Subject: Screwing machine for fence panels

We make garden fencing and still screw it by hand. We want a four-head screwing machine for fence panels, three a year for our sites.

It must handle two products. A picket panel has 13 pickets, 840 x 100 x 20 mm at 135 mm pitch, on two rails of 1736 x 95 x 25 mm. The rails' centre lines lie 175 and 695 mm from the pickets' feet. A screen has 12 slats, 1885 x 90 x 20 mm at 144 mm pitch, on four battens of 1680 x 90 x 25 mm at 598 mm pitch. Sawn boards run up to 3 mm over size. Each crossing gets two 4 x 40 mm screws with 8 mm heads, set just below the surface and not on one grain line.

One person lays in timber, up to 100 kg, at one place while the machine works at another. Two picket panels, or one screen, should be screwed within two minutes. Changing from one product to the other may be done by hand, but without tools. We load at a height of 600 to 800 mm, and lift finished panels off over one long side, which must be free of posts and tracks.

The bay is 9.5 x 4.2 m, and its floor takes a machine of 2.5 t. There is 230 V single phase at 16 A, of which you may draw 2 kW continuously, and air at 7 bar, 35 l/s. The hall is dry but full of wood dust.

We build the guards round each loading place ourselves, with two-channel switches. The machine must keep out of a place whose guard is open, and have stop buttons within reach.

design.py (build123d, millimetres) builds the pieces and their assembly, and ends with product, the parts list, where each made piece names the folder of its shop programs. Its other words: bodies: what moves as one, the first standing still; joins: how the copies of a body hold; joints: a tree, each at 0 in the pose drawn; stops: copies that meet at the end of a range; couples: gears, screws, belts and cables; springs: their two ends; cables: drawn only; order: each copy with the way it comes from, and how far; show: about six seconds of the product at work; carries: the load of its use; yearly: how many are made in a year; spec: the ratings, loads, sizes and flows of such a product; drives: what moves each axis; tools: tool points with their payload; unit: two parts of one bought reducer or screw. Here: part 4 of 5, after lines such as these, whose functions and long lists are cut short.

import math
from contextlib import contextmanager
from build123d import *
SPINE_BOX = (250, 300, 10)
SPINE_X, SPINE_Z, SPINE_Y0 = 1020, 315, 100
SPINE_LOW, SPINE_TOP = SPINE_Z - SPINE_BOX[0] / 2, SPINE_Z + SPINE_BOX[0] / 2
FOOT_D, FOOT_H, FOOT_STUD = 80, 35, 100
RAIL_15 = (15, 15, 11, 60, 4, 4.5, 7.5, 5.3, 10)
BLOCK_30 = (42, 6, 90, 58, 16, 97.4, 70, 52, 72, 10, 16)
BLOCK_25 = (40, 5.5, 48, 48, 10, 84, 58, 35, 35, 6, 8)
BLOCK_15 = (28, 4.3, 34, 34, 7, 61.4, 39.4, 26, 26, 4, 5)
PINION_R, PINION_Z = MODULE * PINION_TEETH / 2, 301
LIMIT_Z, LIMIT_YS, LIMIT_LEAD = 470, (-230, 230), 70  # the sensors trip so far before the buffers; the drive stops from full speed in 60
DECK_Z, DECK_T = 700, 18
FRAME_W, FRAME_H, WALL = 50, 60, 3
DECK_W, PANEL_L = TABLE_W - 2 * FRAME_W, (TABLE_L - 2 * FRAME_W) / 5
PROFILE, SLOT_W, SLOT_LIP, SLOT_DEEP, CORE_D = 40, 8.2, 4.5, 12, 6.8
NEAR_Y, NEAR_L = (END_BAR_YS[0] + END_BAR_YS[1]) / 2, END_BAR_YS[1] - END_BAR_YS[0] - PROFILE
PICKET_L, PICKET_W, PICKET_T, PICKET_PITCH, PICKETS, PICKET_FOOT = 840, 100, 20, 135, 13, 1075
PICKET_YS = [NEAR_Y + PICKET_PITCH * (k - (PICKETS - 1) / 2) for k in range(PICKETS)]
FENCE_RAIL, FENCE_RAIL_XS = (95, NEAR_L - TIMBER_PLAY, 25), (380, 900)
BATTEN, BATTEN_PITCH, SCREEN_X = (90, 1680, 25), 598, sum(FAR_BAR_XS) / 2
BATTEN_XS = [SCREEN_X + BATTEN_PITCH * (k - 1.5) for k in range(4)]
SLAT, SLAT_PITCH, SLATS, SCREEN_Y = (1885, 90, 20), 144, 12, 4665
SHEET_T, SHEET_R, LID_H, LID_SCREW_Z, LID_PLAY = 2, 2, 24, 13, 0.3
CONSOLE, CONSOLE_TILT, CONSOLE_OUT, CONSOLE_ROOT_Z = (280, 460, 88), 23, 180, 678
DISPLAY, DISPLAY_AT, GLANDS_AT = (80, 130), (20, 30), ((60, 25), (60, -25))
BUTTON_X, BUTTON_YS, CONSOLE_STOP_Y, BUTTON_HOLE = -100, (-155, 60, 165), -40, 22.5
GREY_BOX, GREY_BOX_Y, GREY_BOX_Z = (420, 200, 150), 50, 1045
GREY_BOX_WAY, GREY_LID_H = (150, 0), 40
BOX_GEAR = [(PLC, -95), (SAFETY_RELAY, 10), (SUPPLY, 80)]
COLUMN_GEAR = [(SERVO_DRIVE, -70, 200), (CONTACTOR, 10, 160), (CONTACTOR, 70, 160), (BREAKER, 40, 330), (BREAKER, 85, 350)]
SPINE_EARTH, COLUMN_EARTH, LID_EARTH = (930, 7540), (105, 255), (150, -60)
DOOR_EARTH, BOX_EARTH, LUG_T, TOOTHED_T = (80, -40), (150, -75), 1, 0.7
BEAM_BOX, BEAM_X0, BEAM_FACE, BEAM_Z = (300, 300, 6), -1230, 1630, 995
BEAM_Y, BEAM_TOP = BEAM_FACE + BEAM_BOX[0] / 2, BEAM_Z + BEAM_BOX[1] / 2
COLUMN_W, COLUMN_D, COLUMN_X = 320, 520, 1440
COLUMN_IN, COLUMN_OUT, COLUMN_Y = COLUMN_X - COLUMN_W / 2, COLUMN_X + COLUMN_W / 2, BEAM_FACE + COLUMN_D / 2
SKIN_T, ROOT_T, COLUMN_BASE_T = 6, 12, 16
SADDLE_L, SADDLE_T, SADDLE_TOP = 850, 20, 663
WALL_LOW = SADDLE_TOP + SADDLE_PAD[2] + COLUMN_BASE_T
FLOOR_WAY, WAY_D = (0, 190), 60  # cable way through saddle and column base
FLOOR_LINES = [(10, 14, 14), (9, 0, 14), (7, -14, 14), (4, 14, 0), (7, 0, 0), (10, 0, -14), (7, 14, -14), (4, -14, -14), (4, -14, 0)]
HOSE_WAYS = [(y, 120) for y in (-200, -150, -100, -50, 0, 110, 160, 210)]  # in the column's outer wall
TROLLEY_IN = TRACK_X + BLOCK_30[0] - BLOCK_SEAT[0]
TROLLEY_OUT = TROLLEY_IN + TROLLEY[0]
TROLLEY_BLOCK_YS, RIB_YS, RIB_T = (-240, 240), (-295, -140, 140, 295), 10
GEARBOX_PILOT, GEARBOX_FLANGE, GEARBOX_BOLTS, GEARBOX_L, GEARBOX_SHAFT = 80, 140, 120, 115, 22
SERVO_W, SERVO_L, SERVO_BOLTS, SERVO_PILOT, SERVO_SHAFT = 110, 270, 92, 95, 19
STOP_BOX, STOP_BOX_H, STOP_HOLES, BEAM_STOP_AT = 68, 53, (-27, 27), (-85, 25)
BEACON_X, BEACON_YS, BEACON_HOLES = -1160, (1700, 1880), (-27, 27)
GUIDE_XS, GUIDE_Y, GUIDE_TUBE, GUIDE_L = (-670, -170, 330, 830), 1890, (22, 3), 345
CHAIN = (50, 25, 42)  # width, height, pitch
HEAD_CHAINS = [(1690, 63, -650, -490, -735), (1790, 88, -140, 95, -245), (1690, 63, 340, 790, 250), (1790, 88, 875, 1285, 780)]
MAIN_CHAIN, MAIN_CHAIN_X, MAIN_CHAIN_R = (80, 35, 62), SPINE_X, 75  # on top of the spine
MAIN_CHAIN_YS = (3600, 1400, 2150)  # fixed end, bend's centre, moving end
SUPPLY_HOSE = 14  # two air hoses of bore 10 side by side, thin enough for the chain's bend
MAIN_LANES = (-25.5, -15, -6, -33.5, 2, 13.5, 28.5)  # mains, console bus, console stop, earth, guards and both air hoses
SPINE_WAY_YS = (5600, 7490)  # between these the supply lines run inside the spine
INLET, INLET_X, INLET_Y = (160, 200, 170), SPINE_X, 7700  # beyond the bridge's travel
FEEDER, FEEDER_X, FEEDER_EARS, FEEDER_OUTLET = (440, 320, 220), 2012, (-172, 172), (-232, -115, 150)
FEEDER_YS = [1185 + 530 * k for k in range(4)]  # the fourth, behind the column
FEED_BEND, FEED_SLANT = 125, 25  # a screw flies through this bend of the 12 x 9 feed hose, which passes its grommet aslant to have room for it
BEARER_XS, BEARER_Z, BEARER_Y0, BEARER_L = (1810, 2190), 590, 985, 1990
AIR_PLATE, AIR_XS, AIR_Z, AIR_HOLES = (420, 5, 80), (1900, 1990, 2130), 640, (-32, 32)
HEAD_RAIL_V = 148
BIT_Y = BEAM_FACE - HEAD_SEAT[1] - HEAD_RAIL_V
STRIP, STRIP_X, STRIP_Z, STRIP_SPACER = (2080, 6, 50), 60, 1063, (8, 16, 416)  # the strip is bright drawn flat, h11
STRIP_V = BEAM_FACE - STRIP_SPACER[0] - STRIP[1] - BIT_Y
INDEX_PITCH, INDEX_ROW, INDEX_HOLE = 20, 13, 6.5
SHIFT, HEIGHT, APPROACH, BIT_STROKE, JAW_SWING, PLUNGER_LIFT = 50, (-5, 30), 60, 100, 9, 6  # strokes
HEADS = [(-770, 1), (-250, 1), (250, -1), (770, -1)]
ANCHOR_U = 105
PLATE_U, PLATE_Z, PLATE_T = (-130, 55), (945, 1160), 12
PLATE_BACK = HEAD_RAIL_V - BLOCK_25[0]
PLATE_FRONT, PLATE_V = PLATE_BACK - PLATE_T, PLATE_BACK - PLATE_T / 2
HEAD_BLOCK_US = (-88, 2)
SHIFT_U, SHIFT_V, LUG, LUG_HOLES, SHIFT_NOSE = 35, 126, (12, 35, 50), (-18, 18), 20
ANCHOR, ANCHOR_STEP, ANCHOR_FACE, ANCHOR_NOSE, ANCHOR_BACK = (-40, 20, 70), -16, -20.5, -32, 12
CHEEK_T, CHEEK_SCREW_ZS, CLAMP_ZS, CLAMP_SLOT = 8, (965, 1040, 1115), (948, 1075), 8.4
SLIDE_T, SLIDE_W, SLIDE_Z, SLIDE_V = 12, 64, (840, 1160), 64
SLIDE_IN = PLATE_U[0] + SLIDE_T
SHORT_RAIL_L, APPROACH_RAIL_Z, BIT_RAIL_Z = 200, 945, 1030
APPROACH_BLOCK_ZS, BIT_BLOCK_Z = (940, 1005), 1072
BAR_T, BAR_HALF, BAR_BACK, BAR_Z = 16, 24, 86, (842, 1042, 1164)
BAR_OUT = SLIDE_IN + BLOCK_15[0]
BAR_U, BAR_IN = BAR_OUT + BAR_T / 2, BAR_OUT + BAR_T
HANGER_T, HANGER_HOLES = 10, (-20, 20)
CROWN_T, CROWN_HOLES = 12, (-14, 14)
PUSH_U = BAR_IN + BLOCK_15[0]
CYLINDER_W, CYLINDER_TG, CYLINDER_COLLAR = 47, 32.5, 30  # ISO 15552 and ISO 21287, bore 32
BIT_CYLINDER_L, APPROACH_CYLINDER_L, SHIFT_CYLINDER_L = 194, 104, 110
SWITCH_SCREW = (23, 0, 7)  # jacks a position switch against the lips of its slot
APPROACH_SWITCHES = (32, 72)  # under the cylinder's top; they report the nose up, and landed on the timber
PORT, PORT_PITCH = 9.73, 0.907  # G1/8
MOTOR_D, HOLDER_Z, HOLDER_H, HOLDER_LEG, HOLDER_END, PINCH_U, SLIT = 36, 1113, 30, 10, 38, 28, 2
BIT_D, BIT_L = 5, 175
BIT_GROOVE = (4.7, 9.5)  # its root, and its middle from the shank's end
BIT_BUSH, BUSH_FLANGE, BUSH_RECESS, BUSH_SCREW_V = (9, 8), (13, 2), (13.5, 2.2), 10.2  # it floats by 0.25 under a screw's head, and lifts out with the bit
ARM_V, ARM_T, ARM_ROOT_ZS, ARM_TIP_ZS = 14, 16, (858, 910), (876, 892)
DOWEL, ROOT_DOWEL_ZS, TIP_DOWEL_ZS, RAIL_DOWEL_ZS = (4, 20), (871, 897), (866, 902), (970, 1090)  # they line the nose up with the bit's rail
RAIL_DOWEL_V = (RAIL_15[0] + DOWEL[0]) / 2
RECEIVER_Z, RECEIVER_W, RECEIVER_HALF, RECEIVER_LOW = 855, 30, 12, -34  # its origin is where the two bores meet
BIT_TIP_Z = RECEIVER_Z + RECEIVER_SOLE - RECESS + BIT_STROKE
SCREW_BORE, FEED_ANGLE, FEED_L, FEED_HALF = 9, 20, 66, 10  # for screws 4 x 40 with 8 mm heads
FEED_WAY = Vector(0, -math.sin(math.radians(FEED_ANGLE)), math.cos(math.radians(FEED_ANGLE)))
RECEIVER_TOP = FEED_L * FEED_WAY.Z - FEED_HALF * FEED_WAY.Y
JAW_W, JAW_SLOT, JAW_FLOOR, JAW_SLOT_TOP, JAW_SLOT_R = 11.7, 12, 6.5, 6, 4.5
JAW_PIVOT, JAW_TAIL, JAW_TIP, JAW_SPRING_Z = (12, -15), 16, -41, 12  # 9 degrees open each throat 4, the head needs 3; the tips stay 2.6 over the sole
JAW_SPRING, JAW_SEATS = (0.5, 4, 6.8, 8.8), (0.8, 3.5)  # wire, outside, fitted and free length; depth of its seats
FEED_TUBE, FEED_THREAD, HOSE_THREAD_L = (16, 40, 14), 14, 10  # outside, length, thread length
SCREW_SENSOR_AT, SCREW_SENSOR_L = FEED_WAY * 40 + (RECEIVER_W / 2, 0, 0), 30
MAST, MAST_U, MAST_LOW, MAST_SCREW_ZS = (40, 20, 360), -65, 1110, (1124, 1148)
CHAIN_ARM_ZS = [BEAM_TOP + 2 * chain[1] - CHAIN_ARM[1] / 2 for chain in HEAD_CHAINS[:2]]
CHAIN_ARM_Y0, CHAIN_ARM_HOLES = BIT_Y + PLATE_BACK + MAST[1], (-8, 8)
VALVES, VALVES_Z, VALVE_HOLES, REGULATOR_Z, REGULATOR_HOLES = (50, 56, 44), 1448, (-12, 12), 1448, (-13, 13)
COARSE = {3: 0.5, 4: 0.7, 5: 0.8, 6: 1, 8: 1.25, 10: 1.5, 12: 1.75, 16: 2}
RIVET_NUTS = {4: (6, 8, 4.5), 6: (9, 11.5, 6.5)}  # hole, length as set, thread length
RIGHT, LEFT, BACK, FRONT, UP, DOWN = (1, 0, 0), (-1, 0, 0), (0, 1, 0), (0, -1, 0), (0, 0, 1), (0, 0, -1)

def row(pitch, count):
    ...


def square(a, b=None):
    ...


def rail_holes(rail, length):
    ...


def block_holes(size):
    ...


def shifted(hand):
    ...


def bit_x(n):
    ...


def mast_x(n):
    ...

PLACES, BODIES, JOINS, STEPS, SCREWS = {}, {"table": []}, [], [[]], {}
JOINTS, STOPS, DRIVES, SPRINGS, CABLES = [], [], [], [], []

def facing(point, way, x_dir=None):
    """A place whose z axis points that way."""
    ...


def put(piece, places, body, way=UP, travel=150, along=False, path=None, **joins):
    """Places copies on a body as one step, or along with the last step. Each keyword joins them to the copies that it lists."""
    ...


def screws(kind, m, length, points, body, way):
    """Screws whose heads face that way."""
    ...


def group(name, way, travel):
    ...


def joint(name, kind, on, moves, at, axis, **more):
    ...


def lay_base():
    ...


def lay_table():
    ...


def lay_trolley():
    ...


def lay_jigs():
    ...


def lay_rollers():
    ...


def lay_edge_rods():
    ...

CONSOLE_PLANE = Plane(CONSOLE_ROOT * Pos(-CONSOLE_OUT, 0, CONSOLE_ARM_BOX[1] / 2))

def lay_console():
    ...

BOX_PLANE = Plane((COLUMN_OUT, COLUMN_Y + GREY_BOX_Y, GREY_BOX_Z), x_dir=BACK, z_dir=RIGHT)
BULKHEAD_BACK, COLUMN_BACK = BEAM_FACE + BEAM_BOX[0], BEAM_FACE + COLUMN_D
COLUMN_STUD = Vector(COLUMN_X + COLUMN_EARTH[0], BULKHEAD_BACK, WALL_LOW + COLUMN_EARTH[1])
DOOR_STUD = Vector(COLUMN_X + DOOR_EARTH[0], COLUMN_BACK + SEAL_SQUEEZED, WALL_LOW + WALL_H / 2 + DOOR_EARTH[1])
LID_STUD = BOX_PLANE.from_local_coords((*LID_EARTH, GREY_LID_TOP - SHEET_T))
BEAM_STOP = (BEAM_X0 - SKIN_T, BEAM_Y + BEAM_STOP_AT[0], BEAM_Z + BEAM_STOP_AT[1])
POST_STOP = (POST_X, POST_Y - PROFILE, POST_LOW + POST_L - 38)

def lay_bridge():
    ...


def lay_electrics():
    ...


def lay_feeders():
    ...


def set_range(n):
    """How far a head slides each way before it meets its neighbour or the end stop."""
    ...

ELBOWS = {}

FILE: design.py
def lay_head(n):
    hand, x, k, levers = HEADS[n][1], bit_x(n), n + 1, n in (1, 2)
    anchor, carriage, bar, holder, spindle = (f"{name} {k}" for name in ("anchor", "carriage", "bar", "holder", "spindle"))
    slide = f"slide {k}" if levers else carriage
    inward, outward, flip = (hand, 0, 0), (-hand, 0, 0), Rot(0, 0, 90 - 90 * hand)
    anchor_u, cheek_out, crown_top = ANCHOR_U + shifted(hand), PLATE_U[0] - CHEEK_T, BAR_Z[2] + CROWN_T

    def at(u, v, z):
        return Vector(x + hand * u, BIT_Y + v, z)

    def elbows(name, ports, body, way, outlets):
        ELBOWS[name, n] = [Plane(port, x_dir=outlet, z_dir=way) for port, outlet in zip(ports, outlets)]
        put("Throttle elbow", [plane.location for plane in ELBOWS[name, n]], body, way, 30)

    def switches(piece, places, body):
        put(piece, places, body, along=True)
        screws("Set", 3, 5, [(place * Pos(*SWITCH_SCREW)).position for place in places], body, Plane(places[0]).x_dir)

    def short_rail(u, v, z, block_zs, fixed, moving):
        put("Short rail", facing(at(u, v, z), inward, UP), fixed, inward, 40)
        screws("Cap", 4, 20, [at(u + RAIL_15[1] - RAIL_15[7], v, z + dz) for dz in rail_holes(RAIL_15, SHORT_RAIL_L)], fixed, inward)
        put("Short block", [facing(at(u, v, zb), inward, UP) for zb in block_zs], moving, DOWN, 280)

    def dowels(u, v, zs, part):
        """They reach outward from u."""
        put("Dowel", [facing(at(u, v, z), outward) for z in zs], bar, outward, 35, press=part)

    with group(f"head {k}", LEFT, x - BEAM_X0 + 250):
        put("Carriage plate", Pos(at(0, PLATE_V, BEAM_Z)) * flip, carriage)
        put("Head block", [facing(at(u, HEAD_RAIL_V, BEAM_Z), FRONT, RIGHT) for u in HEAD_BLOCK_US], carriage, BACK, 40)
        screws("Cap", 6, 18, [at(u + a, PLATE_FRONT, BEAM_Z + b) for u in HEAD_BLOCK_US for a, b in block_holes(BLOCK_25)], carriage, FRONT)
        put("Cheek", at(cheek_out + CHEEK_T / 2, SLIDE_V, BEAM_Z), carriage, outward, 40)
        screws("Cap", 5, 20, [at(cheek_out, PLATE_V, z) for z in CHEEK_SCREW_ZS], carriage, outward)
        with group(f"shift unit {k}", BACK, 80):
            put("Cylinder lug", at(SHIFT_U + LUG[0] / 2, SHIFT_V, STRIP_Z), carriage)
            shift = put("Shift cylinder", facing(at(SHIFT_U, SHIFT_V, STRIP_Z), inward, (0, hand, 0)), carriage, outward, 120)
            shift += put("Shift rod", facing(at(SHIFT_U + shifted(hand), SHIFT_V, STRIP_Z), inward), anchor, along=True)
            put("Cylinder nut", facing(at(SHIFT_U + LUG[0], SHIFT_V, STRIP_Z), inward, UP), carriage, inward, 100)
            put("Shift rod nut", facing(at(anchor_u + ANCHOR[0], SHIFT_V, STRIP_Z), outward), anchor, inward, 30)
            put("Anchor", Pos(at(anchor_u, STRIP_V, STRIP_Z)) * Rot(0, 90 - 90 * hand, 0), anchor, inward, 30)
            elbows("shift", [at(SHIFT_U - back, SHIFT_V, STRIP_Z + 13.5) for back in (8, SHIFT_CYLINDER_L - 8)], carriage, UP, (outward, inward))
        screws("Cap", 5, 20, [at(SHIFT_U + LUG[0] / 2, PLATE_FRONT, STRIP_Z + z) for z in LUG_HOLES], carriage, FRONT)
        mast = at(MAST_U, PLATE_BACK + MAST[1] / 2, 0)
        put("Mast", mast + (0, 0, MAST_LOW), carriage, BACK, 60)
        screws("Cap", 6, 25, [at(MAST_U, PLATE_FRONT, z) for z in MAST_SCREW_ZS], carriage, FRONT)
        put("Valve block", mast + (-MAST[0] / 2, 0, VALVES_Z), carriage, LEFT, 40)
        screws("Cap", 4, 60, [mast + (-MAST[0] / 2 - VALVES[0], 0, VALVES_Z + z) for z in VALVE_HOLES], carriage, LEFT)
        put("Regulator", at(MAST_U, PLATE_BACK, REGULATOR_Z), carriage, FRONT, 40)
        put("Regulator knob", at(MAST_U, PLATE_BACK, REGULATOR_Z), carriage, along=True)
        screws("Cap", 4, 40, [at(MAST_U + u, PLATE_BACK - 30, REGULATOR_Z) for u in REGULATOR_HOLES], carriage, FRONT)
        put("Long chain arm" if n % 2 else "Short chain arm", (mast.X, CHAIN_ARM_Y0, CHAIN_ARM_ZS[n % 2]), carriage, BACK, 40)
        screws("Cap", 5, 30, [at(MAST_U + u, PLATE_BACK, CHAIN_ARM_ZS[n % 2]) for u in CHAIN_ARM_HOLES], carriage, FRONT)

        with group(f"screwing unit {k}", FRONT, 200):
            put("Slide base", at(SLIDE_IN - SLIDE_T / 2, SLIDE_V, BEAM_Z), slide)
            short_rail(SLIDE_IN, SLIDE_V, APPROACH_RAIL_Z, APPROACH_BLOCK_ZS, slide, bar)
            backbone = put("Spindle bar", at(BAR_U, 0, BEAM_Z), bar, inward, 40)
            dowels(BAR_IN + 3, RAIL_DOWEL_V, RAIL_DOWEL_ZS, backbone)
            screws("Cap", 4, 20, [at(BAR_IN, SLIDE_V + a, z + b) for z in APPROACH_BLOCK_ZS for a, b in block_holes(BLOCK_15)], bar, inward)
            short_rail(BAR_IN, 0, BIT_RAIL_Z, [BIT_BLOCK_Z], bar, holder)
            clamp = put("Motor holder", Pos(at(0, 0, HOLDER_Z)) * flip, holder, inward, 60)
            screws("Cap", 4, 14, [at(PUSH_U + HOLDER_LEG, a, BIT_BLOCK_Z + b) for a, b in block_holes(BLOCK_15)], holder, inward)
            motor = put("Air motor", Pos(at(0, 0, HOLDER_Z)) * flip, holder, DOWN, 220, clamp=clamp)
            chuck = put("Motor spindle", at(0, 0, HOLDER_Z), spindle, along=True)
            screws("Cap", 6, 45, [at(PINCH_U, -hand * BAR_HALF, HOLDER_Z + HOLDER_H / 2)], holder, (0, -hand, 0))
            put("Bit", at(0, 0, BIT_TIP_Z), spindle, DOWN, 60)
            screws("Set", 4, 5, [at(0, -BIT_GROOVE[0] / 2 - 5, BIT_TIP_Z + BIT_L - BIT_GROOVE[1])], spindle, FRONT)
            with group(f"nose {k}", DOWN, 130):
                centre = at(0, 0, RECEIVER_Z)
                receiver = put("Receiver", centre, bar)
                put("Bit bush", centre + (0, 0, RECEIVER_TOP - BUSH_RECESS[1]), bar, UP, 20)
                screws("Button", 5, 8, [centre + (0, BUSH_SCREW_V, RECEIVER_TOP)], bar, UP)
                for s, side in ((-1, "left"), (1, "right")):
                    jaw, pivot = f"{side} jaw {k}", centre + (s * JAW_PIVOT[0], 0, JAW_PIVOT[1])
                    seat = centre + (s * (JAW_FLOOR - JAW_SEATS[0]), 0, JAW_PIVOT[1] + JAW_SPRING_Z)
                    spring = put("Jaw spring", facing(seat, (s, 0, 0)), bar, (s, 0, 0), 20)
                    put("Jaw", Pos(pivot) * Rot(0, 0, 90 - 90 * s), jaw, (s, 0, 0), 30)
                    put("Jaw pin", facing(pivot - (0, RECEIVER_HALF, 0), BACK), bar, BACK, 40, press=receiver)
                    joint(jaw, "hinge", bar, jaw, pivot, (0, -s, 0), range=[0, JAW_SWING])  # the screw's head pushes it open
                    SPRINGS.append({"copy": spring[0], "from": [bar, list(seat)], "to": [jaw, list(seat + (s * JAW_SPRING[2], 0, 0))]})
                mouth = Plane(centre + FEED_WAY * FEED_L, x_dir=RIGHT, z_dir=FEED_WAY)
                put("Feed tube", mouth.location, bar, FEED_WAY, 30)
                put("Hose nut", mouth.offset(FEED_TUBE[1]).location, bar, FEED_WAY, 30)
                for piece in ("Screw sensor", "Screw sensor nut"):
                    put(piece, facing(centre + SCREW_SENSOR_AT, RIGHT), bar, RIGHT, 40)
                dowels((DOWEL[1] - RECEIVER_W) / 2, ARM_V, TIP_DOWEL_ZS, receiver)
                put("Nose arm", Pos(at(-RECEIVER_W / 2, ARM_V, RECEIVER_Z)) * flip, bar, outward, 40)
                screws("Cap", 5, 40, [at(RECEIVER_W / 2, ARM_V, z) for z in ARM_TIP_ZS], bar, inward)
            dowels(BAR_IN + DOWEL[1] / 2, ARM_V, ROOT_DOWEL_ZS, backbone)
            screws("Cap", 6, 30, [at(BAR_OUT, ARM_V, z) for z in ARM_ROOT_ZS], bar, outward)
            # Each cylinder's plate is tightened with the rod run in, so that the barrel takes its line from the rail.
            with group(f"bit cylinder {k}", UP, 80):
                place = Pos(at(PUSH_U, 0, crown_top)) * Rot(180, 0, 0)
                push = put("Bit cylinder", place, bar) + put("Bit rod", place, holder, along=True)
                switches("Bit switch", [place * Pos(0, 0, z) * Rot(0, 0, 180) for z in (-46, 46 - BIT_CYLINDER_L)], bar)
                put("Crown plate", Pos(at(PUSH_U, 0, crown_top - CROWN_T / 2)) * flip, bar, DOWN, 70)
                screws("Cap", 6, 25, [at(PUSH_U + a, b, BAR_Z[2]) for a, b in square(CYLINDER_TG)], bar, DOWN)
                put("Rod nut", at(PUSH_U, 0, HOLDER_Z + HOLDER_H), holder, DOWN, 40)
                elbows("bit", [at(PUSH_U, -CYLINDER_W / 2, crown_top + z) for z in (14, BIT_CYLINDER_L - 14)], bar, FRONT, (LEFT, LEFT))
            screws("Cap", 6, 25, [at(BAR_U, v, crown_top) for v in CROWN_HOLES], bar, UP)
            with group(f"approach cylinder {k}", UP, 380):
                place = Pos(at(BAR_U, SLIDE_V, SLIDE_Z[1] - APPROACH_CYLINDER_L)) * Rot(0, 0, 90 * hand) * Rot(180, 0, 0)
                lower = put("Approach cylinder", place, slide) + put("Approach rod", place, bar, along=True)
                switches("Approach switch", [place * Pos(0, 0, z - APPROACH_CYLINDER_L) * Rot(0, 0, 90 + 90 * hand) for z in APPROACH_SWITCHES], slide)
                put("Rod nut", at(BAR_U, SLIDE_V, BAR_Z[1]), bar, DOWN, 40)
                put("Cylinder hanger", Pos(at(BAR_U, SLIDE_V, SLIDE_Z[1] + HANGER_T / 2)) * flip, slide, UP, 30)
                screws("Cap", 6, 20, [at(BAR_U + a, SLIDE_V + b, SLIDE_Z[1] + HANGER_T) for a, b in square(CYLINDER_TG)], slide, UP)
                elbows("approach", [at(BAR_U + CYLINDER_W / 2, SLIDE_V, SLIDE_Z[1] - z) for z in (8, APPROACH_CYLINDER_L - 8)], slide, inward, (UP, FEED_WAY))
            screws("Cap", 5, 25, [at(SLIDE_IN - SLIDE_T / 2, SLIDE_V + v, SLIDE_Z[1] + HANGER_T) for v in HANGER_HOLES], slide, UP)
        put("Washer", [facing(at(cheek_out, SLIDE_V, z), outward) for z in CLAMP_ZS], slide, outward, 30)
        seats = [at(cheek_out - 1.6, SLIDE_V, z) for z in CLAMP_ZS]
        if levers:
            for seat, name in zip(seats, (f"lower lever {k}", f"upper lever {k}")):
                put("Lever stud", facing(seat, outward, DOWN), name, outward, 40)
                put("Clamp lever", facing(seat, outward, DOWN), name, along=True)
                joint(name, "screw", slide, name, seat, outward, pitch=COARSE[8], range=[0, 120])  # a third of a turn frees the slide; it can be screwed right out
        else:
            screws("Cap", 8, 20, seats, slide, outward)
    knob = at(anchor_u, STRIP_V + ANCHOR_FACE, STRIP_Z + hand * INDEX_ROW)
    put("Plunger body", facing(knob, FRONT), anchor, FRONT, 80)
    pin = put("Plunger", facing(knob, FRONT), f"plunger {k}", along=True)

    joint(f"set {k}", "slide", "bridge", anchor, at(anchor_u, STRIP_V, STRIP_Z), RIGHT, range=set_range(n), after={f"plunger {k}": PLUNGER_LIFT}, holds_by=[pin[0], "Index strip-1"])
    joint(f"plunger {k}", "slide", anchor, f"plunger {k}", knob, FRONT, range=[0, PLUNGER_LIFT])
    joint(f"shift {k}", "slide", anchor, carriage, at(SHIFT_U, SHIFT_V, STRIP_Z), RIGHT, range=[0, SHIFT])
    if levers:
        joint(f"height {k}", "slide", carriage, slide, at(PLATE_U[0], SLIDE_V, BEAM_Z), UP, range=HEIGHT, after={f"lower lever {k}": 120, f"upper lever {k}": 120}, holds_by=[f"Slide base-{k}", f"Cheek-{k}"])
    joint(f"approach {k}", "slide", slide, bar, at(BAR_U, SLIDE_V, BAR_Z[1]), DOWN, range=[0, APPROACH])
    joint(f"bit {k}", "slide", bar, holder, at(PUSH_U, 0, HOLDER_Z), DOWN, range=[0, BIT_STROKE])
    joint(spindle, "hinge", holder, spindle, at(0, 0, HOLDER_Z), DOWN)
    DRIVES.extend([  # cylinders at 6 bar: rated is their pull, peak their push, speed as throttled; the motor: torque at full power, at stall, and free speed
        {"joint": f"shift {k}", "by": shift, "rated": 158, "peak": 188, "speed": 150},
        {"joint": f"approach {k}", "by": lower, "rated": 415, "peak": 483, "speed": 300},
        {"joint": f"bit {k}", "by": push, "rated": 415, "peak": 483, "speed": 200},
        {"joint": spindle, "by": motor + chuck, "rated": 3, "peak": 6, "speed": 7200},
    ])


def lay_timber():
    def deck_under(y):
        return [f"Deck panel {'ABCDE'[int((y - FRAME_W) // PANEL_L)]}-1"]

    def load(piece, places, way, rests):
        """Timber is passed in under the beam, and let down into its jig."""
        return put(piece, places, "table", path=[[0, 0, 50], [0, way * 2000, 0]], rests=rests)

    for s in (-1, 1):
        pickets = [load("Picket", Pos(s * PICKET_FOOT, y, DECK_Z) * Rot(0, 0, 90 + 90 * s), -1, deck_under(y))[0] for y in PICKET_YS]
        load("Fence rail", [(s * x, NEAR_Y, DECK_Z + PICKET_T) for x in FENCE_RAIL_XS], -1, pickets[::PICKETS - 1])
    battens = load("Batten", [(x, SCREEN_Y, DECK_Z) for x in BATTEN_XS], 1, deck_under(SCREEN_Y - 500) + deck_under(SCREEN_Y + 500))
    load("Slat", [(SCREEN_X, SCREEN_Y + y, DECK_Z + BATTEN[2]) for y in row(SLAT_PITCH, SLATS)], 1, battens[::3])


for stage in (lay_base, lay_table, lay_edge_rods, lay_trolley, lay_jigs, lay_rollers, lay_console, lay_bridge, lay_electrics, lay_feeders, lay_timber):
    stage()

# ---------------------------------------------------------------- hoses and cables
AIR, FEED_HOSE, BLUE, LEAD, POWER = "#b9bcc0 plastic", "#d9d7cf plastic", "#4d66d9 plastic", "#8d9094 rubber", "black rubber"
EARTH = "green and yellow plastic"


def run(d, finish, *stations):
    """A line through stations (body, point) or (body, point, way); where no way is given it heads from the last point to the next."""
    points = [Vector(s[1]) for s in stations]
    ways = [Vector(s[2]) if len(s) > 2 else (points[k + 1] - points[k]).normalized() + (points[k] - points[k - 1]).normalized() for k, s in enumerate(stations)]
    CABLES.append({"d": d, "finish": finish, "through": [[s[0], [round(c, 1) for c in p], [round(c, 3) for c in w.normalized()]] for s, p, w in zip(stations, points, ways)]})


def on(body, *stations):
    return [(body, *s) if len(s) == 2 else (body, s) for s in (tuple(s) for s in stations)]


def bends(radius, *stations):
    """Leads a hose from each station (point, way) to the next by a bend, a straight and a bend."""
    marks, course = [(Vector(point), Vector(way).normalized()) for point, way in stations], []
    for (start, out), (end, into) in zip(marks, marks[1:]):
        straight = end - start
        for _ in range(50):
            lead, trail = (radius * math.tan(math.radians(way.get_angle(straight) / 2)) for way in (out, into))
            straight = (end - into * trail - start - out * lead).normalized()
        for arc in (Edge.make_tangent_arc(start, out, start + (out + straight) * lead), Edge.make_tangent_arc(end - (straight + into) * trail, straight, end)):
            count = math.ceil(3 * arc.length / radius)
            course += [(arc @ (k / count), arc % (k / count)) for k in range(count + 1)]
        course.pop()
    return course + marks[-1:]


def hose_way(k, way, dy=0, dz=0):
    """Straight through a grommet in the column's outer wall."""
    y, z = COLUMN_Y + HOSE_WAYS[k][0] + dy, WALL_LOW + HOSE_WAYS[k][1] + dz
    return [((COLUMN_OUT + way[0] * x, y, z), way) for x in (-15, 15)]


def box_way(k):
    """From a terminal in the grey box, over its gear and through the wall into the column's rear compartment."""
    (gear, x), (dy, dz) = BOX_GEAR[k // 8], [*[(a, b) for b in row(10, 4) for a in row(10, 4)], (23, 0), (0, 23)][k]
    x, depth, at = x + (k % 4 - 1.5) * 9 + (k < 4) * 40, 24 + 9 * (k % 4) + 40 * (k // 4 == 3), BOX_PLANE.from_local_coords
    over, port = 76 + 5 * min(k // 4, 3), GREY_BOX_WAY[0] + dy
    return [(at((x, gear[1] / 2, depth)), UP), (at((x + 28, over + 3, depth)), BACK), (at((125, over + 3, depth + 8)), BACK), (at((port + 12, 45, depth + 15)), DOWN), (at((port, dz, 6)), LEFT), (at((port, dz, -22)), LEFT)]


def terminal(k, side, dx=0, depth=30):
    """On the top (1) or bottom (-1) of a piece of power gear."""
    gear, x, z = COLUMN_GEAR[k]
    return COLUMN_X + x + dx, BULKHEAD_BACK + depth, WALL_LOW + z + side * gear[1] / 2


def into_beam(k):
    """From the rear compartment through the bulkhead and the root wall, each line in a lane of its own."""
    x, z = COLUMN_X - 80 + 15 * (k % 5), GREY_BOX_Z - 10 + 20 * (k // 5)
    return [((x, BULKHEAD_BACK + 25, z), FRONT), ((x, BULKHEAD_BACK - 25, z), FRONT), ((COLUMN_IN - 20, 1820 - 15 * (k % 5), z), LEFT)]


def dress_head(n):
    hand, x, k = HEADS[n][1], bit_x(n), n + 1
    carriage, bar, holder = f"carriage {k}", f"bar {k}", f"holder {k}"
    slide = f"slide {k}" if n in (1, 2) else carriage
    lane, radius, fixed, bend, hole = HEAD_CHAINS[n]
    valve_low = VALVES_Z - VALVES[2] / 2

    def at(u, v, z):
        return x + hand * u, BIT_Y + v, z

    def by_valves(dx, v, z):
        return mast_x(n) - (MAST[0] + VALVES[0]) / 2 + dx, BIT_Y + v, z

    def into(name, i):
        plane = ELBOWS[name, n][i]
        return plane.from_local_coords((20, 0, 14)), -plane.x_dir

    for i, z in enumerate((1205, 1345)):
        run(6, AIR, (carriage, by_valves(-16 + 12 * i, 98, valve_low), DOWN), (carriage, by_valves(-45 + 10 * i, 70, 1365 + 15 * i)), (bar, by_valves((-100 + 15 * hand, -60)[i], -5, z + 50 - 35 * i)), (bar, *into("bit", i)))
    for i, v in enumerate((SLIDE_V, 44)):
        run(6, AIR, *on(carriage, (by_valves(-16 + 12 * i, 116, valve_low), DOWN), by_valves(-50 + 12 * i, 108, 1345), by_valves(-100 + 14 * i, v + 15, 1275)),
            *on(slide, (at(-44.5 - hand * 55, v, 1222 + 8 * i), RIGHT), (at(-44.5, v, 1190), DOWN), into("approach", i)))
    for i, u in enumerate((-16, -25)):
        run(6, AIR, *on(carriage, (by_valves(4 + 12 * i, 138, valve_low), DOWN), (at(u, 138 - 3 * i, 1335), DOWN), (at(u, SHIFT_V + 6 - 12 * i, 1125), DOWN), into("shift", i)))
    run(8, AIR, *on(carriage, (by_valves(6, 98, valve_low), DOWN), (by_valves(25, 95, 1378), RIGHT), (at(MAST_U, PLATE_BACK - 16, REGULATOR_Z - 38), UP)))
    run(8, AIR, *on(carriage, (at(MAST_U, PLATE_BACK - 15, REGULATOR_Z + 20), UP), at(-35, 50, 1595)), *on(holder, at(22, -8, 1440), (at(0, 0, HOLDER_Z + 189), DOWN)))
    # The clutch's lead follows the arch of the motor's hose, which pays out both strokes.
    run(4, LEAD, *on(carriage, (by_valves(12, 90, VALVES_Z - 8), FRONT), (by_valves(14, 64, 1480), UP), at(-22, 26, 1562)),
        *on(holder, at(22, -24, 1440), (at(92, 0, 1160), DOWN), (at(60, 0, HOLDER_Z - 12), (-hand, 0, 0))))
    sensor = Vector(at(0, 0, RECEIVER_Z)) + SCREW_SENSOR_AT + (SCREW_SENSOR_L - 10, 0, 0)
    run(5, LEAD, *on(carriage, (by_valves(-12, 90, VALVES_Z - 8), FRONT), (x - 45, BIT_Y - 60, 1400)), *on(bar, (x + 50, BIT_Y - 95, 1300), (x + 50, BIT_Y - 85, 1040), (sensor + (22, -18, 25), DOWN), (sensor, LEFT)))
    for i, z in enumerate((1222, 1324)):  # the switches' leads hang in a bow that pays out the approach
        run(3, LEAD, *on(carriage, (by_valves(-VALVES[0] / 2, 98 + 8 * i, VALVES_Z), LEFT), (by_valves(-100 + 6 * i, 90 + 8 * i, 1405), DOWN)),
            *on(bar, by_valves(-68, 40, z + 30 - 20 * i), (at(PUSH_U - hand * 24, 0, z), FRONT)))
    for i, z in enumerate(APPROACH_SWITCHES):
        u = BAR_U - 16 - 4 * i
        run(3, LEAD, (carriage, by_valves(16, 124 + 5 * i, valve_low), DOWN), (carriage, by_valves(22, 88 + 5 * i, 1350)),
            *on(slide, (at(u, 30, 1215), DOWN), at(u, 26, SLIDE_Z[1] - z + 22), (at(BAR_U, SLIDE_V - 23, SLIDE_Z[1] - z), BACK)))

    low, high = BEAM_TOP + CHAIN[1] / 2, BEAM_TOP + CHAIN[1] / 2 + 2 * radius
    for d, dy, source in ((7, 5, box_way(n) + into_beam(n)), (10, -4, air_to_beam(n))):
        y = lane + dy
        run(d, BLUE, *on("bridge", *source, ((hole + 90, y, BEAM_TOP - 75), LEFT), ((hole, y, BEAM_TOP - 15), UP), ((hole, y, BEAM_TOP + 5), UP), ((hole + 35, y, low + 22), RIGHT), ((fixed + 10, y, low + 2), RIGHT), ((fixed + 60, y, low), RIGHT)),
            *on(carriage, ((bend, y, low), RIGHT), ((bend + radius - 2, y, low + radius), UP), ((bend, y, high), LEFT), ((mast_x(n) - 10, y, high + 2), LEFT), (by_valves(-30, 190 + dy, 1385), UP), (by_valves(1.5 * dy, 146, VALVES_Z), FRONT)))

    guide = GUIDE_XS[n]
    mouth, top = Vector(at(0, 0, RECEIVER_Z)) + FEED_WAY * (FEED_L + FEED_TUBE[1] + 4), BEAM_TOP + GUIDE_L
    sweep = Vector(125 - 35 * hand, -190, 0)
    arch = bends(FEED_BEND, ((guide, GUIDE_Y, top + 8), UP), (sweep + (guide, GUIDE_Y, 1615), sweep + (0, 0, -80)))
    run(12, FEED_HOSE, *on("bridge", *screws_to_beam(n), ((guide + 220, GUIDE_Y - 45 + 15 * n, 915), LEFT), ((guide, GUIDE_Y, BEAM_TOP - 20), UP), *arch),
        *on(bar, (x + 130 - 65 * hand, BIT_Y - 70, 1340), (x + 35 - 15 * hand, BIT_Y - 95, 1090), (mouth, -FEED_WAY)))


def screws_to_beam(n):
    """From a feeder's outlet through the column."""
    outlet = Vector(FEEDER_OUTLET) + (FEEDER_X, FEEDER_YS[n], BEARER_Z + PROFILE / 2)
    hole = Vector(COLUMN_OUT - SKIN_T / 2, COLUMN_Y + HOSE_WAYS[n][0], WALL_LOW + HOSE_WAYS[n][1])
    aside = Vector(0, hole.Y - outlet.Y, hole.Z - outlet.Z).normalized() * math.tan(math.radians(FEED_SLANT))
    over_leads = [((1660, 2150, 880), FRONT)] if n == 3 else []
    return bends(FEED_BEND, (outlet, LEFT), *over_leads, (hole, aside + LEFT), ((COLUMN_IN - 20, 1720 + 40 * n, 930), LEFT))


def air_to_beam(n):
    """From the manifold, under the feeders and through the column."""
    way, dy, y = 4 + n // 2, 10 * (n % 2) - 5, BEARER_Y0 - AIR_PLATE[1] - 29
    start = [((AIR_XS[2] + dy * 2, y + 18 * (n // 2) - 9, AIR_Z - 32), DOWN), ((AIR_XS[2] - 30 + 11 * n, y + 60, 535), BACK), ((2010 + 11 * n, 1500, 590), BACK), ((BEARER_XS[0], 1655 + 11 * n, 555), LEFT), (1680 + 11 * n + 35 * (n // 2), 1760, 650 + 60 * (n // 2)), *hose_way(way, LEFT, dy)]
    return start + ([((COLUMN_IN - 20, 1850 + dy, 975), LEFT)] if n < 2 else [((1545 + dy, 2075, 930), UP), (1440, 2070 + dy, 1085), *into_beam(5 + n)])


def floor_way(k, way):
    """Straight through the saddle and the grommet in the column's base."""
    _, x, y = FLOOR_LINES[k]
    return [((COLUMN_X + FLOOR_WAY[0] + x, COLUMN_Y + FLOOR_WAY[1] + y, z), way) for z in (SADDLE_TOP - 50, WALL_LOW + 8)[::way[2]]]


def main_lane(k, y):
    return (MAIN_CHAIN_X + MAIN_LANES[k], y, SPINE_TOP + MAIN_CHAIN[1] / 2), FRONT


def through_spine(k, dx):
    """Down into the spine by the inlet box, through its diaphragms and up into the trough."""
    x, z, (near, far) = SPINE_X + dx, SPINE_TOP - SPINE_BOX[2] / 2, SPINE_WAY_YS
    return [((x, far, z), (0, -1, -1)), ((x, far - 230, SPINE_Z), FRONT), ((x, near + 230, SPINE_Z), FRONT), ((x, near, z), (0, -2, 3)), main_lane(k, near - 120)]


def through_main_chain(k):
    """From the spine's top through the long chain and round the trolley; all but the air go on up into the column."""
    fixed, bend, moving = MAIN_CHAIN_YS
    (x, _, low), _ = main_lane(k, fixed)
    high = low + 2 * MAIN_CHAIN_R
    return [*on("table", main_lane(k, fixed + 20), main_lane(k, fixed - 60)),
            *on("bridge", ((x, bend, low), FRONT), ((x, bend - MAIN_CHAIN_R + 2, low + MAIN_CHAIN_R), UP), ((x, bend, high), BACK), ((x, moving + 20, high), BACK), ((TROLLEY_IN, 2390 - 18 * k, 585), RIGHT),
                (1430 - 16 * k, 2380 - 18 * k, 480), ((1540 - 16 * k, COLUMN_Y + RIB_YS[3], 400), FRONT), *(floor_way(k, UP) if k < 5 else []))]


def dress_machine():
    inlet, at, air_y = INLET_Y - INLET[1] / 2, CONSOLE_PLANE.from_local_coords, BEARER_Y0 - AIR_PLATE[1] - 29
    up, way_y = CONSOLE_PLANE.z_dir, COLUMN_Y + FLOOR_WAY[1]

    def backwards(stations):
        return [(p, -Vector(w)) for p, w in reversed(stations)]

    def wire(d, finish, *stations):
        run(d, finish, *on("bridge", *stations))

    # mains, guards, earth, console and air to the bridge
    run(10, POWER, *on("table", ((INLET_X - 25, inlet, SPINE_TOP + 45), FRONT), *through_spine(0, -17)), *through_main_chain(0), *on("bridge", ((1475, 2065, 900), UP), ((1485, 2060, 1050), UP), (Vector(terminal(3, 1, 8)) + (0, 45, 48), FRONT), (terminal(3, 1, 8), DOWN)))
    run(7, LEAD, *on("table", ((INLET_X, inlet, SPINE_TOP + 45), FRONT), *through_spine(4, -8)), *through_main_chain(4), *on("bridge", ((1455, 2115, 950), UP), *backwards(box_way(14))))
    stud = Vector(*SPINE_EARTH, SPINE_TOP) + (0, 20, 2.5)
    run(4, EARTH, *on("table", ((INLET_X - 70, inlet, SPINE_TOP + 20), FRONT), (stud, FRONT)))
    run(4, EARTH, *on("table", (stud, BACK), (stud + (30, 15, 15), RIGHT), *through_spine(3, -24)), *through_main_chain(3), *on("bridge", (1560, 2040, 790), (COLUMN_STUD + (0, 2.5, -20), UP)))
    wire(4, EARTH, (COLUMN_STUD + (0, 2.5, -20), DOWN), (COLUMN_STUD + (15, 110, 0), BACK), (DOOR_STUD + (0, -2.5, 20), DOWN))
    box_lug = BOX_PLANE.from_local_coords((BOX_EARTH[0], BOX_EARTH[1] + 20, SHEET_T + 2.5))
    wire(4, EARTH, (box_lug, (1, 0, 1)), *box_way(15)[-2:], (1570, 2020, 940), (COLUMN_STUD + (0, 2.5, -20), UP))
    wire(4, EARTH, (box_lug, (1, 0, 1)), (box_lug + (70, 35, 5), RIGHT), (LID_STUD + (-25, 5, -30), RIGHT), (LID_STUD + (-2.5, 0, -20), (1, 0, 1)))
    stop = at((BUTTON_X, CONSOLE_STOP_Y, CONSOLE[2] - 38))
    for k, (d, source, gland) in enumerate(zip((9, 7), (at((*DISPLAY_AT, CONSOLE[2] - 30)), stop), GLANDS_AT)):
        run(d, LEAD, *on("table", (source, -up), (at((*gland, 12)), -up), (at((*gland, -26)), -up), ((-1050, 3050 + 12 * k, 560), RIGHT), ((900, 3725 + 12 * k, SPINE_TOP + 18), RIGHT)), *through_main_chain(1 + k),
            *on("bridge", ((1440 - 12 * k, 2115, 950), UP), *backwards(box_way(7 + k))))
    for k in range(2):
        aside = (SUPPLY_HOSE + 1) * k
        y = air_y + aside - (SUPPLY_HOSE + 1) / 2
        run(SUPPLY_HOSE, POWER, *on("table", ((INLET_X + 30 + aside, inlet, SPINE_TOP + 45), FRONT), *through_spine(5 + k, 3 + SUPPLY_HOSE * k)), *through_main_chain(5 + k),
            *on("bridge", (1800 - aside, 1900 - aside, 420), ((1950 - aside, 1720, 460), FRONT), ((1970 - aside, 1450, 570), FRONT), ((1960 - aside, 1060, 535), FRONT), ((1870, y, 520), LEFT), ((1810, y, 580), UP), ((AIR_XS[0] - 26, y, AIR_Z), RIGHT)))
    for a, b in zip(AIR_XS, AIR_XS[1:]):
        wire(16, BLUE, ((a + 26, air_y, AIR_Z), RIGHT), ((b - 26, air_y, AIR_Z), RIGHT))
    wire(10, BLUE, ((AIR_XS[1], air_y, AIR_Z - 51), DOWN), ((2035, air_y - 30, 545), RIGHT), ((2075, air_y - 35, 620), UP), ((2075, FEEDER_YS[0] - FEEDER[1] / 2, 685), BACK))
    run(5, LEAD, *on("table", (at((BUTTON_X, BUTTON_YS[0], CONSOLE[2] - 38)), -up), at((BUTTON_X, (BUTTON_YS[0] + CONSOLE_STOP_Y) / 2, 20)), (stop - (0, 7, 0), up)))
    for y in BUTTON_YS[1:]:
        run(5, LEAD, *on("table", (at((BUTTON_X, y, CONSOLE[2] - 38)), -up), at((-55, y / 2 + 15, 28)), (at((0, DISPLAY_AT[1] + y / 5, CONSOLE[2] - 30)), up)))
    # breakers, both contactors, drive and servo; the 24 V supply
    wire(9, POWER, (terminal(3, -1, 9), DOWN), (terminal(2, 1, -8), DOWN))
    wire(9, POWER, (terminal(2, -1), DOWN), (Vector(terminal(2, -1)) + (-25, 0, -28), LEFT), (terminal(1, -1, 10), UP))
    wire(9, POWER, (terminal(1, 1, -10), UP), (Vector(terminal(0, 1, 70)), UP), (Vector(terminal(0, 1, 46)) + (0, 0, 27), LEFT), (terminal(0, 1, 22), DOWN))
    wire(9, POWER, (terminal(3, 1, -8), UP), (Vector(terminal(4, 1, -28)) + (0, 0, 30), RIGHT), (terminal(4, 1, 5), DOWN))
    wire(7, POWER, *box_way(16), (Vector(terminal(4, -1, -9)) + (0, 50, -32), FRONT), (terminal(4, -1, -9), UP))
    wire(5, LEAD, *box_way(9), (1545, 2050, 960), (terminal(2, 1, 14, 55), DOWN))
    wire(4, LEAD, (terminal(2, 1, -12, 58), UP), (Vector(terminal(2, 1, -30, 58)) + (0, 0, 20), LEFT), (terminal(1, 1, 12, 58), DOWN))
    wire(6, LEAD, *box_way(4), (1430, 2075, 1035), (terminal(0, 1, 15, 125), DOWN))
    wire(7, LEAD, *box_way(13), (1420, 2095, 1050), (terminal(0, 1, -10, 140), DOWN))
    for k, (d, z) in enumerate(((10, SERVO_L - 75), (7, SERVO_L - 40))):
        wire(d, ("#e0761c rubber", "#3f9a4a rubber")[k], (terminal(0, -1, 15 * k, 110), DOWN), *floor_way(5 + k, DOWN), (1500 + 16 * k, way_y - 15, 490),
             ((1515 + 16 * k, COLUMN_Y + RIB_YS[2] - 10, 450), FRONT), ((TROLLEY_OUT + GEARBOX_L + z, COLUMN_Y, PINION_Z + SERVO_W / 2 + 22), DOWN))
    for k, y in enumerate(LIMIT_YS):
        round_ribs = [] if k else [((1470, way_y - 15, 490), DOWN), *[((1475, COLUMN_Y + rib, 420), FRONT) for rib in (RIB_YS[2], RIB_YS[1] - 10)]]
        wire(4, LEAD, (terminal(0, -1, 15 * k, 70), DOWN), *floor_way(7 + k, DOWN), *round_ribs, ((TROLLEY_OUT + 20, COLUMN_Y + y, LIMIT_Z), LEFT))
    for a, b in ((BOX_GEAR[2], BOX_GEAR[1]), (BOX_GEAR[1], BOX_GEAR[0])):
        ends = [BOX_PLANE.from_local_coords((x + s * 12, -gear[1] / 2, 35)) for (gear, x), s in ((a, -1), (b, 1))]
        wire(4, LEAD, (ends[0], DOWN), ((ends[0] + ends[1]) / 2 - (0, 0, 28), FRONT), (ends[1], UP))
    # beacons, stop buttons, dump valve and feeders
    wire(5, LEAD, *box_way(5), *into_beam(4), ((BEACON_X + 150, BEACON_YS[1] - 30, 1040), LEFT), ((BEACON_X + 3, BEACON_YS[1], BEAM_TOP), UP))
    wire(4, LEAD, ((BEACON_X - 4, BEACON_YS[1], BEAM_TOP), DOWN), ((BEACON_X, BEAM_Y, BEAM_TOP - 70), FRONT), ((BEACON_X, BEACON_YS[0], BEAM_TOP), UP))
    wire(6, LEAD, *box_way(10), *into_beam(5), (Vector(BEAM_STOP) + (60, 0, 0), LEFT), (Vector(BEAM_STOP) - (15, 0, 0), LEFT))
    wire(6, LEAD, *box_way(11), ((1535, 2110, 900), DOWN), *hose_way(7, RIGHT, -5), (1725, 1800, 650), (1725, 1300, 650), (1745, 1165, 700), (Vector(POST_STOP) + (-15, -14, -STOP_BOX / 2), UP))
    wire(5, LEAD, *box_way(12), ((1525, 2100, 900), DOWN), *hose_way(7, RIGHT, 5), (1735, 1800, 630), (1735, 1300, 630), (1790, 1000, 690), ((1930, 1000, 715), RIGHT), ((AIR_XS[1], air_y + 17, AIR_Z + 50), FRONT))
    face = FEEDER_X - FEEDER[0] / 2
    wire(7, POWER, *box_way(17), ((1530, 2060, 900), DOWN), *hose_way(6, RIGHT, 3), ((face, FEEDER_YS[2] - 20, 690), RIGHT))
    rear = face + FEEDER[0]
    wire(5, LEAD, *box_way(6), ((1520, 2045, 900), DOWN), *hose_way(6, RIGHT, -6), (1665, 2085, 745), ((face, FEEDER_YS[2] - 40, 690), RIGHT))
    for a, b in zip(FEEDER_YS, FEEDER_YS[1:]):
        for d, finish, x in ((7, POWER, rear - 90), (10, BLUE, rear - 130), (5, LEAD, rear - 170)):
            wire(d, finish, ((x, a + FEEDER[1] / 2, 640), BACK), ((x, b - FEEDER[1] / 2, 640), BACK))


for head in range(len(HEADS)):
    dress_head(head)
dress_machine()

# ---------------------------------------------------------------- bill of materials
GREEN, YELLOW, GREY, TEAL = "#6f8f3a paint", "#e6d22e paint", "#bdbbb0 paint", "#14707f paint"
STEEL, SHEET, ALLOY, EXTRUDED = "mild steel S235", "steel DC01", "aluminium 6061-T6", "aluminium 6063-T6"
MADE = [
    (STEEL, GREEN, ["Near spine", "Far spine", "Diaphragm", "Floor gusset", "Top gusset", "Floor beam", "Floor beam cap", "Outrigger", "Outrigger cap", "Outrigger gusset", "Outrigger post", "Foot pad", "Track seat", "Rack seat", "Buffer block", "Limit cam",
                    "End member", "Corner cap", "Left member", "Right member", "Cross member", "Long bearer", "Leg", "Leg tie", "Hanger", "Corner tab", "Tie plate", "Tie brace", "Tie shoe", "Standoff", "Standoff sole", "Console arm"]),
    (STEEL, YELLOW, ["Trolley plate", "Pinion guard", "Pinion hood", "Striker", "Trolley rib", "Saddle", "Saddle pad", "Column base", "Column front", "Column back", "Column root wall", "Column outer wall", "Column bulkhead", "Column top",
                     "Beam", "Beam cap", "Knee", "Head rail seat", "Index strip", "Strip spacer"]),
    (SHEET, YELLOW, ["Column door", "Hand hole cover"]),
    (SHEET, GREY, ["Console floor", "Console case", "Grey box", "Grey box lid"]),
    ("plywood", "#1b1918 paint", [f"Deck panel {letter}" for letter in "ABCDE"]),
    (EXTRUDED, "anodised aluminium", ["Jig end bar", "Near jig bar", "Far jig bar", "Feeder arm", "Feeder bearer", "Feeder post", "Fender"]),
    (ALLOY, "anodised aluminium", ["Joining plate", "Foot comb", "Tip comb", "Rail locator", "Jig block", "Batten spacer", "Air plate", "End stop", "Cylinder lug", "Slide base", "Cylinder hanger", "Spindle bar", "Crown plate", "Motor holder", "Nose arm"]),
    (ALLOY, "black anodised", ["Pedestal", "Rod stay", "Slat comb", "Guide foot", "Guide tube", "Short chain arm", "Long chain arm", "Tow arm", "Carriage plate", "Anchor", "Cheek", "Mast"]),
    ("stainless steel 304", "stainless steel", ["Edge rod", "Feed tube"]),
    ("case-hardening steel 16MnCr5", "blackened steel", ["Receiver", "Jaw"]),
    ("spring steel", "steel", ["Jaw spring"]),
    ("rubber EPDM", "black rubber", ["Door seal"]),
]


def bought(name, material, finish, grams, threads=None, **more):
    return {"bought": name, "material": material, "finish": finish, "grams": grams, **({"threads": threads} if threads else {}), **more}


def threads(d, starts, way, depth, male=False, pitch=None):
    return [{"male": male, "d": d, "pitch": pitch or COARSE[d], "from": list(p), "to": list(Vector(p) + Vector(way) * depth)} for p in starts]


def guide_pieces(rail, runner, name, size, rail_grams, block_grams):
    tapped_holes = threads(size[9], [(x, y, size[0]) for x, y in block_holes(size)], DOWN, size[10])
    return {rail: bought(name, "bearing steel", "ground steel", rail_grams), runner: bought(name, "bearing steel", "ground steel", block_grams, tapped_holes)}


def cylinder_pieces(role, name, length, port_in, shoulder, stud, grams):
    ends = threads(6, [(x, y, 0) for x, y in square(CYLINDER_TG)], DOWN, 16) + threads(6, [(x, y, -length) for x, y in square(CYLINDER_TG)], UP, 16)
    ports = threads(PORT, [(0, CYLINDER_W / 2, z) for z in (-port_in, port_in - length)], FRONT, 7, pitch=PORT_PITCH)
    return {f"{role} cylinder": bought(name, "aluminium", "anodised aluminium", grams, ends + ports),
            f"{role} rod": bought(name, "steel C45", "chrome", grams // 3, threads(10, [(0, 0, shoulder)], UP, stud, True, 1.25)),
            f"{role} switch": bought(name, "PA6", "black plastic", 2, threads(3, [SWITCH_SCREW], LEFT, 5))}


def panel_piece(name, finish, grams=45):
    return bought(name, "PA6", finish, grams, threads(22, [(0, 0, 0)], DOWN, 10, True, 1.5))


def timber(name, finish, grams):
    return bought(name, "pine", finish, grams, prop=True)


RACK_SET = "rack and pinion set, module 2, 30 teeth, rack butted to 6240"
GEARBOX = "planetary gearbox 10:1, size 90, 100 N m, 160 at the peak, keyed shaft 22, clamp hub 19"
SERVO = "AC servo motor 230 V 1.5 kW, 4.8 N m, 3000 rpm, 7 kg cm2, with 24 V holding brake and safety-rated absolute encoder"
SHIFT_UNIT = "round air cylinder 20 x 50, magnetic piston, 188 N at 6 bar"
AIR_MOTOR = "screwdriver air motor 36 mm, 7 l/s at 6 bar, stall 6 N m, free 1200 rpm, with shut-off clutch and 6.35 hexagon socket"
PLUNGER = "index plunger M12x1.5, pin 6, travel 6, with rest position"
LEVER = "orange clamping lever, 63 long, with an M8 x 20 stud"
REGULATOR = "miniature air pressure regulator, 1 to 7 bar, with lock ring"
FEEDER_UNIT = "vibrating bowl screw feeder 0.75 litre, 230 V 50 W, with escapement and blow feed"
STOP_STATION = "emergency stop box 68 x 68, through-fixed, 40 mm head, 2 NC"
BEACON = "LED beacon 24 V 2 W, red, 44 mm"
ROLLER = "conveyor roller 60 x 2020 on ball bearings, axle 16"
LONG_CHAIN = "gliding energy chain 35 x 80, radius 75, with its guide trough"
INLET_UNIT = "supply box 230 V 16 A with lockable isolator switch, 30 mA residual current circuit breaker C16, two guard sockets and G1/2 air coupling with a push-in Y for two 14 mm hoses"
BOUGHT = {
    **SCREWS,  # on the bridge, the rails and the rack they go in with medium thread locker
    "Foot nut": {"bought": "ISO4035 M16"},
    "Rod nut": {"bought": "ISO4035 M10x1.25"},
    "Shift rod nut": {"bought": "ISO4035 M8"},
    "Sensor nut": {"bought": "ISO4035 M12x1"},
    "Screw sensor nut": {"bought": "ISO4035 M8x1"},
    "Cylinder nut": bought("cylinder nose nut M22x1.5", "zinc steel", "zinc steel", 16, threads(22, [(0, 0, 0)], UP, 8, pitch=1.5)),
    "Hose nut": bought("union nut M16x1 with ferrule for 12 mm plastic tube", "brass", "nickel", 18, threads(FEED_TUBE[0], [(0, 0, 0)], DOWN, HOSE_THREAD_L - 1, pitch=1)),
    "Washer": {"bought": "ISO7089 M8"},
    "Trough washer": bought("heavy washer DIN7349 M5, 15 x 2, zinc steel", "mild steel", "zinc steel", 2.4),
    "Dowel": {"bought": "ISO2338 4x20"},
    "Column dowel": {"bought": "ISO2338 10x40"},
    "Jaw pin": bought("spring pin ISO 8752, 3 x 24", "spring steel", "blackened steel", 1),
    "Panel nut": bought("panel nut M22x1.5", "PA6", "black plastic", 2, threads(22, [(0, 0, 0)], UP, 5, pitch=1.5)),
    "Flange nut": bought("flange nut DIN 6923 M6", "zinc steel", "zinc steel", 3, threads(6, [(0, 0, 0)], UP, 6)),
    **{f"Slot nut M{m}": bought(f"sliding T-slot nut for profile, slot 8, M{m}", "zinc steel", "zinc steel", 14, threads(m, [(0, 0, -1.5)], DOWN, 8.8)) for m in (4, 6, 8)},
    **{piece: bought(f"socket screw with ribbed flange M8 x {length}", "zinc steel", "zinc steel", 8 + length // 3, threads(8, [(0, 0, -length)], UP, 28, True)) for piece, length in (("Bearer screw", 50), ("Fender screw", 100))},
    "Levelling foot": bought("steel machine foot with M16 x 100 spindle, fixed base 80 with anti-slip pad, 1000 kg", "zinc steel", "blackened steel", 420, threads(16, [(0, 0, FOOT_H)], UP, FOOT_STUD, True)),
    "Buffer": bought("cellular polyurethane crane buffer 80 x 80, 400 J, with stud M12", "TPU", "black rubber", 350, threads(12, [(0, 0, 0)], DOWN, 35, True)),
    "Bumper": bought("rubber bumper 30 x 25 with stud M8", "rubber NR", "black rubber", 35, threads(8, [(0, 0, 0)], DOWN, 20, True)),
    "Grommet": bought("rubber membrane grommet for a 25 mm hole, 6 mm panel", "rubber EPDM", "black rubber", 3),
    "Box grommet": bought("rubber membrane grommet for a 60 mm hole, 8 mm panel", "rubber EPDM", "black rubber", 8),
    "Spine grommet": bought("rubber membrane grommet for a 60 mm hole, 10 mm panel", "rubber EPDM", "black rubber", 9),
    "Floor grommet": bought("rubber grommet for nine cables, 60 mm hole, 16 mm panel", "rubber EPDM", "black rubber", 25),
    **{f"Rivet nut M{m}": bought(f"countersunk knurled rivet nut M{m}", "zinc steel", "zinc steel", m - 3, threads(m, [(0, 0, -length)], UP, thread), set=True) for m, (_, length, thread) in RIVET_NUTS.items()},
    "Cable bush": bought("nylon cable bush for a 16 mm hole", "PA6", "black plastic", 1),
    "Tube bush": bought("ribbed end bush for a 22 x 3 tube", "LDPE", "black plastic", 1),
    "Toothed washer": bought("toothed lock washer DIN 6798 A M6", "spring steel", "zinc steel", 0.3),
    "Bit bush": bought("flanged sintered bronze bush 5 x 9 x 8", "sintered bronze", "bronze", 3),
    "Earth lug": bought("earth ring terminal M6, 4 mm2", "copper", "tin", 2),
    "Profile cap": bought("end cap for 40 x 40 profile", "PA6", "black plastic", 7),
    "Wide profile cap": bought("end cap for 40 x 80 profile", "PA6", "black plastic", 14),  # over the sawn ends of post and arms
    **guide_pieces("Track rail", "Track block", "profile rail and carriage 30, flanged, butted to 6240, 38.7 kN", BLOCK_30, 27900, 1090),
    **guide_pieces("Head rail", "Head block", "profile rail and carriage 25, standard, 2440 long, 26.5 kN", BLOCK_25, 7830, 510),
    **guide_pieces("Short rail", "Short block", "profile rail and carriage 15, standard, 200 long, 11.4 kN", BLOCK_15, 290, 180),
    "Rack": bought(RACK_SET, "steel C45", "blackened steel", 25500),
    "Pinion": bought(RACK_SET, "steel C45", "steel", 680, threads(6, [(0, 23, -25)], FRONT, 9)),
    "Pinion key": bought("parallel key DIN 6885 A 6 x 6 x 32", "steel C45", "steel", 9),
    "Gearbox": bought(GEARBOX, "steel", "blackened steel", 3900, threads(8, [(x, y, GEARBOX_L) for x, y in square(SERVO_BOLTS)], DOWN, 15)),
    "Gearbox output": bought(GEARBOX, "steel", "steel", 500),
    "Gearbox input": bought(GEARBOX, "steel", "steel", 250),
    "Servo": bought(SERVO, "aluminium", "black paint", 5800),
    "Servo rotor": bought(SERVO, "steel", "steel", 2200),
    "Limit sensor": bought("inductive sensor M12x1, 24 V, PNP NC, 4 mm", "brass", "nickel", 35, threads(12, [(0, 0, -60)], UP, 80, True, 1)),
    "Edge roller": bought(ROLLER, "zinc steel", "chrome", 4600),
    "Roller axle": bought(ROLLER, "steel", "steel", 3250),
    **cylinder_pieces("Bit", "ISO air cylinder 32 x 100 with two 24 V position switches, 483 N at 6 bar", BIT_CYLINDER_L, 14, 26, 22, 570),
    **cylinder_pieces("Approach", "compact air cylinder 32 x 60 with two 24 V position switches, 483 N at 6 bar", APPROACH_CYLINDER_L, 8, 7, 19, 350),
    "Shift cylinder": bought(SHIFT_UNIT, "aluminium", "aluminium", 165, threads(22, [(0, 0, 0)], UP, SHIFT_NOSE, True, 1.5) + threads(PORT, [(0, 13.5, z) for z in (-8, 8 - SHIFT_CYLINDER_L)], FRONT, 7, pitch=PORT_PITCH)),
    "Shift rod": bought(SHIFT_UNIT, "stainless steel", "chrome", 65, threads(8, [(0, 0, 24)], UP, 20, True)),
    "Throttle elbow": bought("one-way throttle elbow G1/8, push-in for 6 mm tube", "brass", "nickel", 18, threads(PORT, [(0, 0, 0)], DOWN, 6, True, PORT_PITCH)),
    "Air motor": bought(AIR_MOTOR, "steel", "stainless steel", 850),
    "Motor spindle": bought(AIR_MOTOR, "steel", "steel", 300, threads(4, [(0, -8, BIT_TIP_Z + BIT_L - HOLDER_Z - BIT_GROOVE[1])], BACK, 4.8)),
    "Bit": bought("screwdriver bit T20 x 175, 6.35 hexagon shank", "tool steel", "steel", 30),
    "Screw sensor": bought("inductive sensor M8x1, flush, 24 V, PNP, 3 mm, with pulse stretching", "stainless steel", "stainless steel", 8, threads(8, [(0, 0, -10)], UP, SCREW_SENSOR_L, True, 1)),
    "Plunger body": bought(PLUNGER, "zinc steel", "zinc steel", 16, threads(12, [(0, 0, -1)], DOWN, 19, True, 1.5)),
    "Plunger": bought(PLUNGER, "steel", "black plastic", 16),
    "Lever stud": bought(LEVER, "mild steel", "zinc steel", 22, threads(8, [(0, 0, 0)], DOWN, 20, True)),
    "Clamp lever": bought(LEVER, "zinc die casting", "#f26a12 paint", 55),
    "Valve block": bought("valve terminal, four spring-return 5/2 solenoid valves 24 V 1 W, regulator plate, pilot checks with hand bleed on the two lifting ports only, eight inputs, bus node", "aluminium", "#8a8e94 plastic", 330),
    "Regulator": bought(REGULATOR, "PA6", "black plastic", 60),
    "Regulator knob": bought(REGULATOR, "PA6", "#d23a22 plastic", 8),
    "Filter regulator": bought("air filter regulator G1/2 with gauge and a push-in Y for two 14 mm hoses", "aluminium", "black plastic", 520),
    "Dump valve": bought("soft start and dump valve G1/2, 24 V 3 W, with gauge", "aluminium", "black plastic", 480),
    "Air manifold": bought("air distributor block G1/2, four push-in outlets", "aluminium", "aluminium", 300),
    **{f"Chain {letter} {half}": bought(f"energy chain 25 x 50, radius {chain[1]}, head {letter}", "PA6", "black plastic", grams) for letter, chain in zip("ABCD", HEAD_CHAINS) for half, grams in (("lower", 200), ("upper", 420))},
    "Main chain lower": bought(LONG_CHAIN, "PA6", "black plastic", 2000),
    "Main chain upper": bought(LONG_CHAIN, "PA6", "black plastic", 850),
    "Chain trough": bought(LONG_CHAIN, "aluminium", "aluminium", 2350),
    "Glide trough": bought(LONG_CHAIN, "aluminium", "aluminium", 3550),
    "Feeder": bought(FEEDER_UNIT, "steel", TEAL, 11000),
    "Feeder lid": bought(FEEDER_UNIT, "PC", "#23211f plastic", 900),
    "Feeder bowl": bought(FEEDER_UNIT, "steel", "stainless steel", 10500),
    "Escapement": bought(FEEDER_UNIT, "steel", "steel", 900),
    "Inlet box": bought(INLET_UNIT, "PC", "grey plastic", 1600),
    "Isolator": bought(INLET_UNIT, "PA6", "red plastic", 110),
    "Servo drive": bought("servo drive 230 V 1.5 kW, 9 A, 27 A peak, with braking resistor, safe stop 1, safe torque off, safe brake control and safely limited position", "PC-ABS", "dark grey plastic", 1700),
    "Contactor": bought("contactor 18 A, coil 24 V DC, mirror contacts", "PA6", "light grey plastic", 480),
    "Breaker": bought("circuit breaker C13, two poles, 230 V", "PA6", "white plastic", 240),
    "Control breaker": bought("circuit breaker C4, two poles, 230 V", "PA6", "white plastic", 240),
    "PLC": bought("compact PLC 24 V with field bus master", "PC-ABS", "dark grey plastic", 500),
    "Safety relay": bought("configurable safety relay 24 V, 20 safe inputs, instant and delayed safe outputs", "PA6", "yellow plastic", 300),
    "Power supply": bought("enclosed power supply 230 V to 24 V 5 A", "aluminium", "aluminium", 650),
    "Stop base": bought(STOP_STATION, "ABS", "light grey plastic", 71),
    "Stop lid": bought(STOP_STATION, "ABS", "yellow plastic", 40),
    "Stop button": bought(STOP_STATION, "PA6", "red plastic", 28),
    "Console stop": panel_piece("emergency stop button 22 mm, 40 mm head, 2 NC", "red plastic"),
    "Reset button": panel_piece("lit push button 22 mm, amber, 24 V", "#e8821c plastic"),
    "Start button": panel_piece("lit push button 22 mm, green, 24 V", "#1f5a32 plastic"),
    "Mode switch": panel_piece("latching push button 22 mm, black, 24 V", "black plastic"),
    "Gland": panel_piece("cable gland M22x1.5 for 6 to 10 mm cable", "grey plastic", 12),
    "Display": bought("operator touch panel 4.3 inch, 24 V 4 W", "PC", "#6f95ee plastic", 260),
    "Display clamp": bought("mounting clip for a 4.3 inch panel", "PA6", "black plastic", 20),
    "Beacon base": bought(BEACON, "PC", "grey plastic", 30),
    "Beacon lens": bought(BEACON, "PC", "#b5121b plastic", 35),
    "Picket": timber("fence picket 840 x 100 x 20", "pine", 700),
    "Fence rail": timber("treated fence rail 1736 x 95 x 25", "#a39240 paint", 2100),
    "Batten": timber("treated batten 1680 x 90 x 25", "#b3a355 paint", 1900),
    "Slat": timber("treated slat 1885 x 90 x 20", "#bfae62 paint", 1700),
}
